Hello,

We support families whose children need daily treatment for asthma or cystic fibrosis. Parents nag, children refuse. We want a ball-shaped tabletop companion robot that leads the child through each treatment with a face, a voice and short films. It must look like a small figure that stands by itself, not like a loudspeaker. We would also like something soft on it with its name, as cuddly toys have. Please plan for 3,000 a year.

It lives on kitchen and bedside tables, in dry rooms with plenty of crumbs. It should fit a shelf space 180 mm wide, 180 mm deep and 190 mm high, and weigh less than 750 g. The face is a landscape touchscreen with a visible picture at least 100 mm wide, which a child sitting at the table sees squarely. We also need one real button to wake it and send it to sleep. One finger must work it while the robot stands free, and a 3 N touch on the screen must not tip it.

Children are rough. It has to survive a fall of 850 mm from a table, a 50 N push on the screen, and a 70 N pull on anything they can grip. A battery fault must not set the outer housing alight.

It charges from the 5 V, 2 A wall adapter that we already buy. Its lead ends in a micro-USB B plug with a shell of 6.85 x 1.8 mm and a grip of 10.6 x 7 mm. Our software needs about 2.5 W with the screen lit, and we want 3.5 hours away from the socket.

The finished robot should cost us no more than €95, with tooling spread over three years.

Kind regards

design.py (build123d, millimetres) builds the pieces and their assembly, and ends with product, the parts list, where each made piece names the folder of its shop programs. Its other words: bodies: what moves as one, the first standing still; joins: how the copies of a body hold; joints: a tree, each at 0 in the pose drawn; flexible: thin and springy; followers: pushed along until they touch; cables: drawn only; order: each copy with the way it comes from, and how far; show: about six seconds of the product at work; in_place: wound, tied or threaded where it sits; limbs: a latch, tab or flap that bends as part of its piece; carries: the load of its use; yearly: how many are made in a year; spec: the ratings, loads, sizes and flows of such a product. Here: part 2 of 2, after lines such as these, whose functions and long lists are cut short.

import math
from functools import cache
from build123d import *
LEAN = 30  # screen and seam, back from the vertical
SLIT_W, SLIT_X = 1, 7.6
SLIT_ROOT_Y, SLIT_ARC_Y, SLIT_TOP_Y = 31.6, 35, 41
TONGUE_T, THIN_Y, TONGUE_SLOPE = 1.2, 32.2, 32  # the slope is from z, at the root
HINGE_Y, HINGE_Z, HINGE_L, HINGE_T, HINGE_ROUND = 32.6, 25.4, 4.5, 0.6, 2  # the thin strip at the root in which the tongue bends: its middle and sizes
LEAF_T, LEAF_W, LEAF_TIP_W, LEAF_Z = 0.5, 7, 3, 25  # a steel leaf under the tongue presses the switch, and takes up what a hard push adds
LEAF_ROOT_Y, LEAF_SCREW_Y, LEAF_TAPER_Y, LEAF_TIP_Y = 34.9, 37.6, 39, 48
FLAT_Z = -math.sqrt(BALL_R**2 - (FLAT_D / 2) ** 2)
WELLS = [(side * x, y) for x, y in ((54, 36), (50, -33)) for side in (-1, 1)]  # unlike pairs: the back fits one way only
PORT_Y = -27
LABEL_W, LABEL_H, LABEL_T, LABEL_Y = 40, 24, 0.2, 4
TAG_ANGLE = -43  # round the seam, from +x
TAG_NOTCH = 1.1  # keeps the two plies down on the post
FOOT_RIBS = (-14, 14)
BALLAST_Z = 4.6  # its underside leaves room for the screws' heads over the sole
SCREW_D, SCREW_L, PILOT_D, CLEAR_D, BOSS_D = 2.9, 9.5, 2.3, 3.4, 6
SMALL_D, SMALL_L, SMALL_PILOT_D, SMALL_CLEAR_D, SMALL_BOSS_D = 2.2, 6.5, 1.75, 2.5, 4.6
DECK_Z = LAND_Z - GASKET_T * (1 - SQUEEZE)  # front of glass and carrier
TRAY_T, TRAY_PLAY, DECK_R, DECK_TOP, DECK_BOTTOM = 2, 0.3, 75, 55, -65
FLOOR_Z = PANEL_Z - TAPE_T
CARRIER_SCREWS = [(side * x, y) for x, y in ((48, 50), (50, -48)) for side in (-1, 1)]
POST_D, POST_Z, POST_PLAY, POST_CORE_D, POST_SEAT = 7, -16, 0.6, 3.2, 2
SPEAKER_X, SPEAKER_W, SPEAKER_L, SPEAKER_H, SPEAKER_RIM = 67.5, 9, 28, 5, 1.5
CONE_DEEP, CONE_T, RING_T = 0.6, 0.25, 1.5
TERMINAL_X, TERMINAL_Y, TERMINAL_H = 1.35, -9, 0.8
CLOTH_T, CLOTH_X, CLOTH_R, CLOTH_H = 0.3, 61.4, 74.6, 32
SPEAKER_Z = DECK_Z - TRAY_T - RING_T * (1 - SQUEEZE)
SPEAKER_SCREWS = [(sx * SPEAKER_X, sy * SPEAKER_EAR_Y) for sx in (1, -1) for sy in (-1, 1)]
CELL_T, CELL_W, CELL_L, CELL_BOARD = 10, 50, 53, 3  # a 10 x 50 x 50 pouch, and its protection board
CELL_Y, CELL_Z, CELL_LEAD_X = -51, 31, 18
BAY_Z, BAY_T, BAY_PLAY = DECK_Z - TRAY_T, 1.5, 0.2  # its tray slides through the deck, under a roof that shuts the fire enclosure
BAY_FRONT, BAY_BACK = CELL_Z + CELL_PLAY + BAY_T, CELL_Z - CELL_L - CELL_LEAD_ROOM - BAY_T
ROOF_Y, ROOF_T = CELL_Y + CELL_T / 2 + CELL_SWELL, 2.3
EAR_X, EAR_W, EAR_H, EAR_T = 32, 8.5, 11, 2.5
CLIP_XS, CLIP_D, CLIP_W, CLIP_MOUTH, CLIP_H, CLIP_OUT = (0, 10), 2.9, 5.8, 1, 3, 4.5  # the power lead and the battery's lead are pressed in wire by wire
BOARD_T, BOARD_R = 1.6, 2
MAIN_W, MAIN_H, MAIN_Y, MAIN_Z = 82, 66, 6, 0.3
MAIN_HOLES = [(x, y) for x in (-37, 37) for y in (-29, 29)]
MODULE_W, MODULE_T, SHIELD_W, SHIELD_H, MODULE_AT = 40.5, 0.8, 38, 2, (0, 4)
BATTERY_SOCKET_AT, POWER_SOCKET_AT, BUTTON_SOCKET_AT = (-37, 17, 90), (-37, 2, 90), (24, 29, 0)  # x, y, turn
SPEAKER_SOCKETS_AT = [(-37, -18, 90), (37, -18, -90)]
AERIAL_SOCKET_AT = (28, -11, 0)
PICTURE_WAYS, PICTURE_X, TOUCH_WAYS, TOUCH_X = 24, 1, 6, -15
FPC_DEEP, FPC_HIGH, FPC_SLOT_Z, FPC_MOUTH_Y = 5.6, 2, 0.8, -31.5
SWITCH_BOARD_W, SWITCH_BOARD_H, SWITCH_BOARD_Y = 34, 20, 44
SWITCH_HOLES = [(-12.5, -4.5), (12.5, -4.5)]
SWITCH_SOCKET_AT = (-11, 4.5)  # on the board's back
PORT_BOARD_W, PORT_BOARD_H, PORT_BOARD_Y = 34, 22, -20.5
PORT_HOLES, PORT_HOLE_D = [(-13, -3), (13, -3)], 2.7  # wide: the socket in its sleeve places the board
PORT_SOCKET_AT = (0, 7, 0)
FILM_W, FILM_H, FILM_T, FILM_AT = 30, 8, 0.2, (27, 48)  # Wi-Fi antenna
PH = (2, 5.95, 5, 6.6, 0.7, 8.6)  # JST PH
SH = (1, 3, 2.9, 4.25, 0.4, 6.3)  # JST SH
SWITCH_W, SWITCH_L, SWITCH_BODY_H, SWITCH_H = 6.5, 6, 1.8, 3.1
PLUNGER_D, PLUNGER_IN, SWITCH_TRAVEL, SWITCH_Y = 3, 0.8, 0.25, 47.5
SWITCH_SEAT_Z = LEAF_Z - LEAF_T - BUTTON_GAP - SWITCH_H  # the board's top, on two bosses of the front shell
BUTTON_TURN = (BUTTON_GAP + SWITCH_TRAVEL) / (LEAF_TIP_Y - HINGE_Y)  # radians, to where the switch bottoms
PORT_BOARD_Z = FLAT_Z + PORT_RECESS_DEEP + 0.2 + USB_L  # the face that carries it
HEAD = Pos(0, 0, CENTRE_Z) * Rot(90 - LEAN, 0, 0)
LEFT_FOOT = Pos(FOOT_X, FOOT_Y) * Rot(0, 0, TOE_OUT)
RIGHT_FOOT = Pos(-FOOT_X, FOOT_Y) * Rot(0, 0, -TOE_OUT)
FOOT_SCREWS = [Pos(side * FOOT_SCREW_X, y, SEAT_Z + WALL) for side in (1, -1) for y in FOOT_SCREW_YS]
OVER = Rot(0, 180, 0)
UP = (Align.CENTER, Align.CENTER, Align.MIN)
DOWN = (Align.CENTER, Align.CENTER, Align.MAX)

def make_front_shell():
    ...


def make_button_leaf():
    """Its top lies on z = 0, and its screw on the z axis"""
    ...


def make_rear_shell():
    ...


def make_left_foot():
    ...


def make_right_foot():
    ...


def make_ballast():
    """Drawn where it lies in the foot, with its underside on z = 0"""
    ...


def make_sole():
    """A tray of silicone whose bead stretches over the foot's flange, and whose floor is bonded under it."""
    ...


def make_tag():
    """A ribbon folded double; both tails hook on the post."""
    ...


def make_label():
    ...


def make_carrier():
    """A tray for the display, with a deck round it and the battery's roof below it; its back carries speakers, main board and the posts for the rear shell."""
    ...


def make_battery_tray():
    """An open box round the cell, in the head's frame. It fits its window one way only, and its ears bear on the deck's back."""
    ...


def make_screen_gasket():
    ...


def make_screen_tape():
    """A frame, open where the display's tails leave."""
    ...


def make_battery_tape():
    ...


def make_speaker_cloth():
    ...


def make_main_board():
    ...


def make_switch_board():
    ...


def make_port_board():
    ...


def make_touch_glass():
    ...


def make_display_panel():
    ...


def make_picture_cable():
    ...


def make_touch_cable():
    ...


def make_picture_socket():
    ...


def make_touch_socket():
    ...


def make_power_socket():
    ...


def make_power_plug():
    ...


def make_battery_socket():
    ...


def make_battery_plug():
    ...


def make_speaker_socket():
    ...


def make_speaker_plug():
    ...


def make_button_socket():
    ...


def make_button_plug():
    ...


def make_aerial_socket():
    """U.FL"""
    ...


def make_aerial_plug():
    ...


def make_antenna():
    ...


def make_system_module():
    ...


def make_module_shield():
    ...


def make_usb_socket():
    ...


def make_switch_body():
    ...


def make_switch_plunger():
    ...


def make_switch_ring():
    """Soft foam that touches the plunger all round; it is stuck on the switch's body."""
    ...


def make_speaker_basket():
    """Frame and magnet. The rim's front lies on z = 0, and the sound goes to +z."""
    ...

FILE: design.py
def make_speaker_cone():
    with BuildPart() as cone:
        with BuildSketch(Plane.XY.offset(-CONE_DEEP)):
            SlotOverall(SPEAKER_L - 2 * SPEAKER_RIM, SPEAKER_W - 2 * SPEAKER_RIM, rotation=90)
        extrude(amount=-CONE_T)
    return cone.part


def make_speaker_ring():
    """The foam gasket with which the speaker is sold, as thick as it is before it is squeezed."""
    with BuildPart() as ring:
        with BuildSketch():
            SlotOverall(SPEAKER_L, SPEAKER_W, rotation=90)
            SlotOverall(SPEAKER_L - 2 * SPEAKER_RIM, SPEAKER_W - 2 * SPEAKER_RIM, rotation=90, mode=Mode.SUBTRACT)
        extrude(amount=RING_T)
    return ring.part


def make_speaker_terminals():
    with BuildPart() as terminals:
        with Locations((0, TERMINAL_Y, -SPEAKER_H)):
            Box(5, 3.6, 0.6, align=DOWN)
            with Locations((-TERMINAL_X, 0), (TERMINAL_X, 0)):
                Cylinder(1, TERMINAL_H, align=DOWN)
    return terminals.part


def make_battery():
    """The closed end lies on z = 0; the leads leave at -z."""
    with BuildPart() as cell:
        Box(CELL_W, CELL_T, CELL_L - CELL_BOARD, align=DOWN)
        fillet(cell.edges().filter_by(Axis.Z), 0.3 * CELL_T)
    return cell.part


def make_battery_protection():
    with BuildPart() as board:
        with Locations((0, 0, -CELL_L)):
            Box(CELL_W - 3, 0.9 * CELL_T, CELL_BOARD, align=UP)
        fillet(board.edges().filter_by(Axis.Z), 2)
    return board.part


def tapping_screw(d, length):
    """The head bears on z = 0, and the shank points to -z."""
    head_r, head_h = 0.95 * d, 0.83 * d
    with BuildPart() as screw:
        with BuildSketch(Plane.XZ):
            with BuildLine():
                Polyline((0.62 * d, head_h), (0, head_h), (0, -length), (0.1 * d, -length), (d / 2, 0.8 * d - length), (d / 2, 0), (head_r, 0), (head_r, head_h / 2))
                TangentArc((head_r, head_h / 2), (0.62 * d, head_h), tangent=(0, 1))
            make_face()
        revolve(axis=Axis.Z)
        with BuildSketch(Plane.XY.offset(head_h)):  # cross recess
            Rectangle(d, 0.22 * d)
            Rectangle(0.22 * d, d)
        extrude(amount=-0.55 * head_h, mode=Mode.SUBTRACT)
    return screw.part


def make_screw():
    return tapping_screw(SCREW_D, SCREW_L)


def make_small_screw():
    return tapping_screw(SMALL_D, SMALL_L)


# ======================================================================== where things sit
def seat(x, y, turn=0):
    """A part's place on a board's top."""
    return Pos(x, y, BOARD_T) * Rot(0, 0, turn)


MAIN = HEAD * Pos(0, MAIN_Y, MAIN_Z) * OVER
LEAF = HEAD * Pos(0, LEAF_SCREW_Y, LEAF_Z)
SWITCH_BOARD = HEAD * Pos(0, SWITCH_BOARD_Y, SWITCH_SEAT_Z - BOARD_T)
SWITCH = SWITCH_BOARD * seat(0, SWITCH_Y - SWITCH_BOARD_Y)
PORT_BOARD = HEAD * Pos(0, PORT_BOARD_Y, PORT_BOARD_Z)
BATTERY = HEAD * Pos(0, CELL_Y, CELL_Z)
CLIPS = [HEAD * Pos(x, ROOF_Y - BAY_PLAY - CLIP_H / 2, BAY_BACK - CLIP_OUT) for x in CLIP_XS]
ANTENNA = HEAD * Pos(*FILM_AT, DECK_Z - TRAY_T) * OVER
SPEAKERS = [HEAD * Pos(side * SPEAKER_X, 0, SPEAKER_Z) for side in (1, -1)]
POWER_PLUGS = [MAIN * seat(*POWER_SOCKET_AT), PORT_BOARD * seat(*PORT_SOCKET_AT)]
BUTTON_PLUGS = [MAIN * seat(*BUTTON_SOCKET_AT), SWITCH_BOARD * Pos(*SWITCH_SOCKET_AT) * OVER]
SPEAKER_PLUGS = [MAIN * seat(*at) for at in SPEAKER_SOCKETS_AT]
BATTERY_PLUG = MAIN * seat(*BATTERY_SOCKET_AT)
AERIAL_PLUG = MAIN * seat(*AERIAL_SOCKET_AT)

if __name__ == "__main__":
    sole, ballast, screw, small_screw = make_sole(), make_ballast(), make_screw(), make_small_screw()
    ring, cloth = make_speaker_ring(), make_speaker_cloth()
    basket, cone, terminals = make_speaker_basket(), make_speaker_cone(), make_speaker_terminals()
    power_socket, button_socket, speaker_socket = make_power_socket(), make_button_socket(), make_speaker_socket()
    power_plug, button_plug, speaker_plug = make_power_plug(), make_button_plug(), make_speaker_plug()
    assembly = Compound(children=[
        HEAD * make_front_shell(),  # Front shell-1
        HEAD * make_rear_shell(),  # Rear shell-1
        LEFT_FOOT * make_left_foot(),  # Left foot-1
        RIGHT_FOOT * make_right_foot(),  # Right foot-1
        *[foot * sole for foot in (LEFT_FOOT, RIGHT_FOOT)],  # Sole
        *[foot * Pos(0, 0, BALLAST_Z) * ballast for foot in (LEFT_FOOT, RIGHT_FOOT)],  # Ballast
        LEAF * make_button_leaf(),  # Button leaf-1
        HEAD * Rot(0, 0, TAG_ANGLE) * Pos(0, 0, -TAG_NOTCH / 2) * make_tag(),  # Tag-1
        HEAD * Pos(0, LABEL_Y, FLAT_Z) * OVER * make_label(),  # Label-1
        HEAD * make_carrier(),  # Carrier-1
        HEAD * Pos(0, 0, DECK_Z) * make_screen_gasket(),  # Screen gasket-1
        HEAD * Pos(0, 0, DECK_Z) * make_touch_glass(),  # Touch glass-1
        HEAD * Pos(0, 0, DECK_Z) * make_display_panel(),  # Display panel-1
        HEAD * Pos(0, 0, FLOOR_Z) * make_screen_tape(),  # Screen tape-1
        HEAD * Pos(-PICTURE_X, 0) * make_picture_cable(),  # Picture cable-1
        HEAD * Pos(-TOUCH_X, 0) * make_touch_cable(),  # Touch cable-1
        *[HEAD * Rot(0, 0, turn) * Pos(0, 0, DECK_Z - CLOTH_T) * cloth for turn in (0, 180)],  # Speaker cloth
        *[place * ring for place in SPEAKERS],  # Speaker ring
        *[place * basket for place in SPEAKERS],  # Speaker basket
        *[place * cone for place in SPEAKERS],  # Speaker cone
        *[place * terminals for place in SPEAKERS],  # Speaker terminals
        HEAD * make_battery_tray(),  # Battery tray-1
        BATTERY * Pos(0, -CELL_T / 2, (CELL_BOARD - CELL_L) / 2) * Rot(90, 0, 0) * make_battery_tape(),  # Battery tape-1
        BATTERY * make_battery(),  # Battery-1
        BATTERY * make_battery_protection(),  # Battery protection-1
        ANTENNA * make_antenna(),  # Antenna-1
        MAIN * make_main_board(),  # Main board-1
        MAIN * seat(*MODULE_AT) * make_system_module(),  # System module-1
        MAIN * seat(*MODULE_AT) * make_module_shield(),  # Module shield-1
        MAIN * seat(PICTURE_X, FPC_MOUTH_Y) * make_picture_socket(),  # Picture socket-1
        MAIN * seat(TOUCH_X, FPC_MOUTH_Y) * make_touch_socket(),  # Touch socket-1
        AERIAL_PLUG * make_aerial_socket(),  # Aerial socket-1
        AERIAL_PLUG * make_aerial_plug(),  # Aerial plug-1
        BATTERY_PLUG * make_battery_socket(),  # Battery socket-1
        BATTERY_PLUG * make_battery_plug(),  # Battery plug-1
        *[place * speaker_socket for place in SPEAKER_PLUGS],  # Speaker socket
        *[place * speaker_plug for place in SPEAKER_PLUGS],  # Speaker plug
        *[place * power_socket for place in POWER_PLUGS],  # Power socket
        *[place * power_plug for place in POWER_PLUGS],  # Power plug
        *[place * button_socket for place in BUTTON_PLUGS],  # Button socket
        *[place * button_plug for place in BUTTON_PLUGS],  # Button plug
        SWITCH_BOARD * make_switch_board(),  # Switch board-1
        SWITCH * make_switch_body(),  # Switch body-1
        SWITCH * make_switch_plunger(),  # Switch plunger-1
        SWITCH * Pos(0, 0, SWITCH_BODY_H) * make_switch_ring(),  # Switch ring-1
        PORT_BOARD * make_port_board(),  # Port board-1
        PORT_BOARD * Pos(0, PORT_Y - PORT_BOARD_Y) * OVER * make_usb_socket(),  # USB socket-1
        *[HEAD * Pos(x, y, POST_Z - TRAY_T) * OVER * screw for x, y in WELLS],  # Shell screw
        *[HEAD * Pos(x, y, DECK_Z - TRAY_T) * OVER * screw for x, y in CARRIER_SCREWS],  # Carrier screw
        *[place * screw for place in FOOT_SCREWS],  # Foot screw
        *[foot * Pos(0, y, BALLAST_Z) * OVER * screw for foot in (LEFT_FOOT, RIGHT_FOOT) for y in FOOT_RIBS],  # Ballast screw
        *[HEAD * Pos(side * EAR_X, CELL_Y, BAY_Z - EAR_T) * OVER * screw for side in (-1, 1)],  # Tray screw
        LEAF * Pos(0, 0, -LEAF_T) * OVER * small_screw,  # Leaf screw-1
        *[MAIN * seat(x, y) * small_screw for x, y in MAIN_HOLES],  # Main board screw
        *[SWITCH_BOARD * Pos(x, y) * OVER * small_screw for x, y in SWITCH_HOLES],  # Switch board screw
        *[PORT_BOARD * seat(x, y) * small_screw for x, y in PORT_HOLES],  # Port board screw
        *[HEAD * Pos(x, y, SPEAKER_Z - SPEAKER_H) * OVER * small_screw for x, y in SPEAKER_SCREWS],  # Speaker screw
    ])


# ======================================================================== product
def spot(frame, x=0, y=0, z=0):
    return [round(v, 3) for v in (frame * Pos(x, y, z)).position]


def way(x, y, z):
    """A direction of the head's frame."""
    return [round(v, 6) for v in (Rot(90 - LEAN, 0, 0) * Pos(x, y, z)).position]


def copies(name, count):
    return [f"{name}-{k + 1}" for k in range(count)]


def lead(d, colours, *stations):
    """Wires side by side. A station: the middle of the lead, its heading in the head, and the step from wire to wire in the head, or each wire's own offset."""
    def wire(k, at, step):
        off = step[k] if isinstance(step, list) else [(k - (len(colours) - 1) / 2) * s for s in step]
        return [round(p + s, 3) for p, s in zip(at, way(*off))]

    return [{"d": d, "finish": f"{colour} plastic", "through": [["body", wire(k, at, step), way(*heading)] for at, heading, step in stations]} for k, colour in enumerate(colours)]


def bunch(d, count):
    """Offsets of wires that lie in a ring about the head's y."""
    r = d / 2 / math.sin(math.pi / count)
    return [(r * math.cos(turn), 0, r * math.sin(turn)) for turn in (2 * math.pi * (k + 0.5) / count for k in range(count))]


def put(names, heading, travel):
    return {"put": [names] if isinstance(names, str) else names, "from": heading, "travel": travel}


FORE, AFT, UPWARD, ABOVE, BELOW = way(0, 0, 1), way(0, 0, -1), way(0, 1, 0), [0, 0, 1], [0, 0, -1]
WHITE, BLACK = "#f1f0ec plastic", "black plastic"
DISPLAY = "5 inch touchscreen module 720 x 1280, MIPI DSI, capacitive, 121 x 76 x 5, 1 W"
SPEAKER = "oval loudspeaker 28 x 9 x 5 with screw ears, gasket and plug-in lead, 8 ohm, 1 W"
CELL = "rechargeable lithium pouch cell 105050, 3.7 V, 3 Ah, with protection board and 47k thermistor, B 4050"
MODULE = "Android system module SC20-W, 1 GB RAM, 8 GB flash, Wi-Fi, clock and charger, 3.8 V 1.2 W"
TACT = "light-touch tactile switch EVQQ2B03W, surface mount, 0.5 N, travel 0.25"
PRESSED = round(math.degrees(BUTTON_TURN), 2)
PRESS = way(0, math.cos(math.radians(TONGUE_SLOPE)), -math.sin(math.radians(TONGUE_SLOPE)))  # square to the tongue


def speaker_lead(k, side):
    return lead(1, ("red", "black"),
                (spot(SPEAKERS[k], 0, TERMINAL_Y, -SPEAKER_H - TERMINAL_H), (0, 0, -1), (2 * TERMINAL_X, 0, 0)),
                (spot(HEAD, side * 56, -10.5, -6), (-side, 0, -1), (0.7, side * 1.2, 0)),
                (spot(SPEAKER_PLUGS[k], 0, 4.5, PH[-1] + 5), (-side, 0, 0), (0, side * PH[0], 0)),
                (spot(SPEAKER_PLUGS[k], z=PH[-1]), (0, 0, 1), (0, side * PH[0], 0)))


product = {
    "name": "Tabletop companion robot",
    "yearly": 3000,
    "pieces": {
        "Front shell": {"folder": "front_shell", "material": "ABS V0", "finish": WHITE},
        "Rear shell": {"folder": "rear_shell", "material": "ABS V0", "finish": WHITE},
        "Left foot": {"folder": "left_foot", "material": "ABS", "finish": WHITE},
        "Right foot": {"folder": "right_foot", "material": "ABS", "finish": WHITE},
        "Sole": {"folder": "sole", "material": "silicone", "finish": "#5cbbe0 plastic"},
        "Tag": {"folder": "tag", "material": "fabric", "finish": "#1a93b0 fabric"},
        "Label": {"folder": "label", "material": "PET", "finish": "light grey plastic"},
        "Ballast": {"folder": "ballast", "material": "mild steel S235", "finish": "zinc steel"},
        "Button leaf": {"folder": "button_leaf", "material": "stainless spring steel 301", "finish": "stainless steel"},
        "Carrier": {"folder": "carrier", "material": "ABS V0", "finish": BLACK},
        "Battery tray": {"folder": "battery_tray", "material": "ABS V0", "finish": BLACK},
        "Screen gasket": {"folder": "screen_gasket", "material": "foam", "finish": "black foam"},
        "Screen tape": {"folder": "screen_tape", "material": "foam", "finish": "grey foam"},
        "Battery tape": {"folder": "battery_tape", "material": "foam", "finish": "grey foam"},
        "Speaker cloth": {"folder": "speaker_cloth", "material": "fabric", "finish": "black fabric"},
        "Main board": {"folder": "main_board", "material": "FR4", "finish": "green"},
        "Switch board": {"folder": "switch_board", "material": "FR4", "finish": "green"},
        "Port board": {"folder": "port_board", "material": "FR4", "finish": "green"},
        "Touch glass": {"bought": DISPLAY, "material": "glass", "finish": "#050507 paint", "grams": 25},
        "Display panel": {"bought": DISPLAY, "material": "LCD in a steel frame", "finish": "zinc steel", "grams": 60},
        "Picture cable": {"bought": "flat flexible cable, 24 ways, 0.5 pitch", "material": "polyimide", "finish": "#c98a1c plastic", "grams": 0.2, "flexible": True},
        "Touch cable": {"bought": "flat flexible cable, 6 ways, 0.5 pitch", "material": "polyimide", "finish": "#c98a1c plastic", "grams": 0.1, "flexible": True},
        "Speaker basket": {"bought": SPEAKER, "material": "plastic frame round a magnet", "finish": BLACK, "grams": 2.4},
        "Speaker cone": {"bought": SPEAKER, "material": "polyester film", "finish": "black", "grams": 0.05, "flexible": True},
        "Speaker ring": {"bought": SPEAKER, "material": "foam", "finish": "black foam", "grams": 0.02},
        "Speaker terminals": {"bought": SPEAKER, "material": "epoxy board with solder pads", "finish": "green", "grams": 0.03},
        "Battery": {"bought": CELL, "material": "cell in aluminium foil", "finish": "aluminium", "grams": 54},
        "Battery protection": {"bought": CELL, "material": "polyimide tape over a board", "finish": "yellow", "grams": 1.5},
        "Antenna": {"bought": "self-adhesive film antenna 2.4 GHz, 30 x 8, with 1.13 coaxial lead", "material": "polyimide", "finish": "#c98a1c plastic", "grams": 0.5},
        "System module": {"bought": MODULE, "material": "epoxy board", "finish": "dark green", "grams": 6},
        "Module shield": {"bought": MODULE, "material": "nickel silver", "finish": "nickel", "grams": 3.8},
        "Picture socket": {"bought": "flat cable socket FH12, 24 ways, with latch", "material": "LCP", "finish": "beige plastic", "grams": 0.3},
        "Touch socket": {"bought": "flat cable socket FH12, 6 ways, with latch", "material": "LCP", "finish": "beige plastic", "grams": 0.1},
        "Aerial socket": {"bought": "U.FL coaxial socket", "material": "brass", "finish": "gold", "grams": 0.02},
        "Aerial plug": {"bought": "U.FL coaxial plug", "material": "brass", "finish": "gold", "grams": 0.06},
        **{f"{use} {kind}": {"bought": f"JST {series} {kind}, {ways} ways, {amps} A", "material": "PA6", "finish": colour, "grams": grams}
           for use, series, ways, amps, grams in (("Power", "PH", 4, 2, 0.4), ("Battery", "PH", 3, 2, 0.3), ("Speaker", "PH", 2, 2, 0.2), ("Button", "SH", 2, 1, 0.05))
           for kind, colour in (("socket", "beige plastic"), ("plug", "white plastic"))},
        "Switch body": {"bought": TACT, "material": "PA6", "finish": BLACK, "grams": 0.12},
        "Switch plunger": {"bought": TACT, "material": "POM", "finish": "grey plastic", "grams": 0.02},
        "Switch ring": {"bought": "soft foam ring 6 x 3 x 0.8, self-adhesive", "material": "foam", "finish": "black foam", "grams": 0.003},
        "USB socket": {"bought": "micro-USB B socket, upright, 5 V 1.8 A", "material": "stainless steel 304", "finish": "nickel", "grams": 0.4},
        **{f"{use} screw": {"bought": f"TAPPING {SCREW_D}x{SCREW_L}"} for use in ("Shell", "Carrier", "Foot", "Ballast", "Tray")},
        **{f"{use} screw": {"bought": f"TAPPING {SMALL_D}x{SMALL_L}"} for use in ("Main board", "Switch board", "Port board", "Speaker", "Leaf")},
    },
    "bodies": {"body": ["Front shell-1"], "plunger": ["Switch plunger-1"]},
    "joins": [
        ["Sole-1", "Left foot-1", "snap"], ["Sole-2", "Right foot-1", "snap"],  # stretched on: the bead holds the sole while its adhesive cures
        ["Sole-1", "Left foot-1", "glue"], ["Sole-2", "Right foot-1", "glue"],  # neutral-cure (alkoxy) RTV silicone adhesive fills the sole's channel; primer on the flange
        # The tag has no join: it is hooked on its post and shut in by the seam. Label, antenna, foams and cloths are self-adhesive.
        ["Label-1", "Rear shell-1", "glue"], ["Screen gasket-1", "Front shell-1", "glue"], ["Antenna-1", "Carrier-1", "glue"],
        ["Switch ring-1", "Switch body-1", "glue"],
        *[[name, "Carrier-1", "glue"] for name in (*copies("Speaker cloth", 2), "Screen tape-1")], ["Display panel-1", "Screen tape-1", "glue"],
        ["Battery tape-1", "Battery tray-1", "glue"], ["Battery-1", "Battery tape-1", "glue"],
        ["Battery protection-1", "Battery-1", "glue"],  # the cell comes with its board taped on
        *[[f"{name} socket-1", "Main board-1", "solder"] for name in ("Picture", "Touch", "Aerial", "Battery", "Speaker", "Power", "Button")],
        ["Speaker socket-2", "Main board-1", "solder"], ["System module-1", "Main board-1", "solder"],
        ["Button socket-2", "Switch board-1", "solder"], ["Switch body-1", "Switch board-1", "solder"],
        ["Power socket-2", "Port board-1", "solder"], ["USB socket-1", "Port board-1", "solder"],
        # The plugs hold by the friction and detent of their contacts, and pull out by hand
        *[[plug, plug.replace("plug", "socket"), "press"] for plug in ("Aerial plug-1", "Battery plug-1", *copies("Speaker plug", 2), *copies("Power plug", 2), *copies("Button plug", 2))],
        *[[f"{name} cable-1", "Display panel-1", "solder"] for name in ("Picture", "Touch")],  # the display comes with these tails bonded on
    ],
    "limbs": [{"name": "button", "of": "Front shell-1", "box": [[0.4 - SLIT_X, HINGE_Y, SWITCH_SEAT_Z], [SLIT_X - 0.4, SLIT_TOP_Y - 0.5, SLIT_TOP_Y + 1]],
               "at": spot(HEAD, 0, HINGE_Y, HINGE_Z), "axis": [-1, 0, 0], "range": [0, PRESSED], "with": ["Button leaf-1", "Leaf screw-1"]}],
    "joints": [{"name": "switch", "type": "slide", "on": "body", "moves": "plunger", "at": spot(SWITCH, z=SWITCH_H), "axis": AFT, "range": [0, SWITCH_TRAVEL]}],
    "followers": [{"joint": "switch", "between": ["Switch plunger-1", "Button leaf-1"], "toward": -1}],
    # Rails
    #   VBUS  5 V, 1.5 A    wall adapter > USB socket > resettable fuse and surge diode > power lead > the module's charger, set to draw 1.2 A at most
    #   VBAT  3.8 V, 1.5 A  cell with protection and thermistor, charged to 4.1 V > battery lead > resettable fuse > module, amplifiers, backlight converter, regulators
    #   2.8 V and 1.8 V, 50 mA each  regulators on the main board, switched by the module > flat cables > display and touch panel
    # LED   19 V
    # Speakers: one class D amplifier each, by the speaker leads. Button: the module's power key input, by the button lead.
    # Touch panel: I2C, by the touch cable. Antenna: coaxial lead. There is no motor, brake, encoder, fan or stop button.
    "cables": [
        *lead(1.2, ("red", "green", "white", "black"),  # power: the 80 mm beyond its clip let the back open like a book, and reach neither seam nor posts
              (spot(POWER_PLUGS[1], z=PH[-1]), (0, 0, 1), (PH[0], 0, 0)),
              (spot(HEAD, -10, -16, -41), (-1, -0.4, 0.2), (0.4, 1.3, 0)),
              (spot(HEAD, -20, -38, -40), (0, -1, 0), bunch(1.3, 4)),
              (spot(HEAD, -9, -55, -37), (1, 0, 0.3), (0, 0.6, -1.2)),
              (spot(CLIPS[0], y=-CLIP_H / 2), (0, 1, 0), bunch(1.2, 4)),
              (spot(CLIPS[0], y=CLIP_H + ROOF_T), (0, 1, 0), bunch(1.2, 4)),
              (spot(HEAD, 13, -8, -22), (0.8, 1, 0.4), (-1, 0.8, 0)),
              (spot(POWER_PLUGS[0], 0, -5, PH[-1] + 5.5), (1, 0, 0), (0, PH[0], 0)),
              (spot(POWER_PLUGS[0], z=PH[-1]), (0, 0, 1), (0, PH[0], 0))),
        *lead(1.2, ("red", "yellow", "black"),  # battery and thermistor
              (spot(BATTERY, CELL_LEAD_X, 0, -CELL_L), (0, 0, -1), (-1.3, 0, 0)),
              (spot(HEAD, CELL_LEAD_X, CELL_Y, BAY_BACK - 1), (0, 0, -1), (-1.3, 0, 0)),
              (spot(HEAD, CELL_LEAD_X - 2, CELL_Y - 5, BAY_BACK - 7), (-0.8, -1, -0.1), bunch(1.3, 3)),
              (spot(CLIPS[1], y=-CLIP_H / 2), (0, 1, 0), bunch(1.2, 3)),
              (spot(CLIPS[1], y=CLIP_H + ROOF_T), (0, 1, 0), bunch(1.2, 3)),
              (spot(HEAD, 18, 2, -27), (0.2, 1, 0.3), (-1.4, 0, 0)),
              (spot(BATTERY_PLUG, 0, -5, PH[-1] + 5.5), (1, 0.3, 0), (0, PH[0], 0)),
              (spot(BATTERY_PLUG, z=PH[-1]), (0, 0, 1), (0, PH[0], 0))),
        *speaker_lead(0, 1), *speaker_lead(1, -1),
        *lead(0.7, ("blue", "black"),  # button
              (spot(BUTTON_PLUGS[1], z=SH[-1]), (0, 0, -1), (-SH[0], 0, 0)),
              (spot(HEAD, -16, 46, -4), (-0.3, -0.2, -1), (-SH[0], 0, 0)),
              (spot(BUTTON_PLUGS[0], 0, 4.5, SH[-1] + 4.5), (-0.4, -1, 0), (-SH[0], 0, 0)),
              (spot(BUTTON_PLUGS[0], z=SH[-1]), (0, 0, 1), (-SH[0], 0, 0))),
        *lead(1.13, ("grey",),  # antenna
              (spot(ANTENNA, FILM_W / 2 - 1, 0, 0.85), (-1, 0, 0), (0, 0, 0)),
              (spot(HEAD, 2, 47, 4), (-0.3, -0.2, -1), (0, 0, 0)),
              (spot(HEAD, -8, 33, -9), (-0.6, -1, 0), (0, 0, 0)),
              (spot(HEAD, -24, 12, -7), (-0.2, -1, 0.15), (0, 0, 0)),
              (spot(AERIAL_PLUG, 0, 4, 1.7), (0, -1, 0), (0, 0, 0))),
    ],
    # The plugs go in with their leads crimped on
    "order": [
        {"group": "port", "steps": [{"put": ["Port board-1"]}, put("USB socket-1", AFT, 10), put("Power socket-2", FORE, 10)]},
        {"group": "switch", "steps": [{"put": ["Switch board-1"]}, put(["Switch body-1", "Switch plunger-1"], FORE, 10), put("Button socket-2", AFT, 10), put("Switch ring-1", FORE, 10)]},
        {"group": "main", "steps": [
            {"put": ["Main board-1"]}, put(["System module-1", "Module shield-1"], AFT, 10),
            put([*(f"{name} socket-1" for name in ("Picture", "Touch", "Aerial", "Battery", "Power", "Button")), *copies("Speaker socket", 2)], AFT, 10)]},
        {"group": "battery", "steps": [{"put": ["Battery tray-1"]}, put("Battery tape-1", UPWARD, 15), put(["Battery-1", "Battery protection-1"], UPWARD, 15)]},
        *[{"group": foot, "steps": [{"put": [f"{foot}-1"]}, put(f"Ballast-{k}", BELOW, 10), put([f"Ballast screw-{2 * k - 1}", f"Ballast screw-{2 * k}"], BELOW, 15), put(f"Sole-{k}", BELOW, 10)]}
          for k, foot in enumerate(("Left foot", "Right foot"), 1)],
        {"group": "back", "steps": [
            {"put": ["Rear shell-1"]}, put("@Left foot", BELOW, 20), put("@Right foot", BELOW, 20), put(copies("Foot screw", 4), ABOVE, 140),
            put("@port", FORE, 90), put(copies("Port board screw", 2), FORE, 90), put("Power plug-2", FORE, 90), put("Tag-1", FORE, 10)]},
        {"group": "core", "steps": [
            {"put": ["Carrier-1"]}, put(["Screen tape-1", *copies("Speaker cloth", 2)], FORE, 25), put(["Touch glass-1", "Display panel-1"], FORE, 25), put("Antenna-1", AFT, 40),
            *[put([f"Speaker {part}-{k}" for part in ("basket", "cone", "ring", "terminals")], AFT, 30) for k in (1, 2)], put(copies("Speaker screw", 4), AFT, 35),
            put("@main", AFT, 30), put(copies("Main board screw", 4), AFT, 30),
            {"put": ["Picture cable-1", "Touch cable-1"], "in_place": "threaded"},  # they drop through their window as the display is stuck in, and are latched here
            put(["Button plug-1", "Aerial plug-1", *copies("Speaker plug", 2)], AFT, 25)]},
        {"put": ["Front shell-1"]},  # face down in a nest, which holds the tongue while the leaf is screwed on
        put("Button leaf-1", AFT, 30), put("Leaf screw-1", AFT, 30), put("@switch", AFT, 30), put(copies("Switch board screw", 2), AFT, 30),
        put("Screen gasket-1", AFT, 25), put("@core", AFT, 45), put(copies("Carrier screw", 4), AFT, 45), put("Button plug-2", AFT, 25),
        put("@battery", AFT, 65), put(copies("Tray screw", 2), AFT, 50),
        put("Power plug-1", AFT, 25), put("Battery plug-1", AFT, 25),  # with the back open like a book; both leads then go into their clips
        put("@back", AFT, 40), put(copies("Shell screw", 4), AFT, 65), put("Label-1", AFT, 10),
    ],
    # One finger works the button of the free-standing robot: it clicks at 0.9 N at its tip and 1.6 N at its middle, and the toes lift at 2 N.
    "show": [{"move": {"button": PRESSED}, "seconds": 1}, {"light": True, "seconds": 1.5}, {"move": {"button": 0}, "seconds": 0.5},
             {"light": True, "seconds": 1.5}, {"move": {"button": PRESSED}, "seconds": 0.5}, {"light": False, "seconds": 0.5}, {"move": {"button": 0}, "seconds": 0.5}],
    # A firm touch, where the glass needs none: the toes lift at 5.2 N in the window's middle and 3.5 N at its very top. Then a press on the button.
    "carries": [{"on": ["Touch glass-1"], "newtons": 3, "way": AFT}, {"on": ["Button leaf-1"], "newtons": 1.6, "way": PRESS}],
    "spec": {
        "grams": 580,
        "volts": 5, "watts": 2.5, "run_hours": 3.5, "drop_mm": 850,
        "loads": [{"on": "Touch glass-1", "newtons": 50, "way": AFT},
                  {"on": "Tag-1", "newtons": 70, "way": way(math.cos(math.radians(TAG_ANGLE)), math.sin(math.radians(TAG_ANGLE)), 0)}],
    },
}
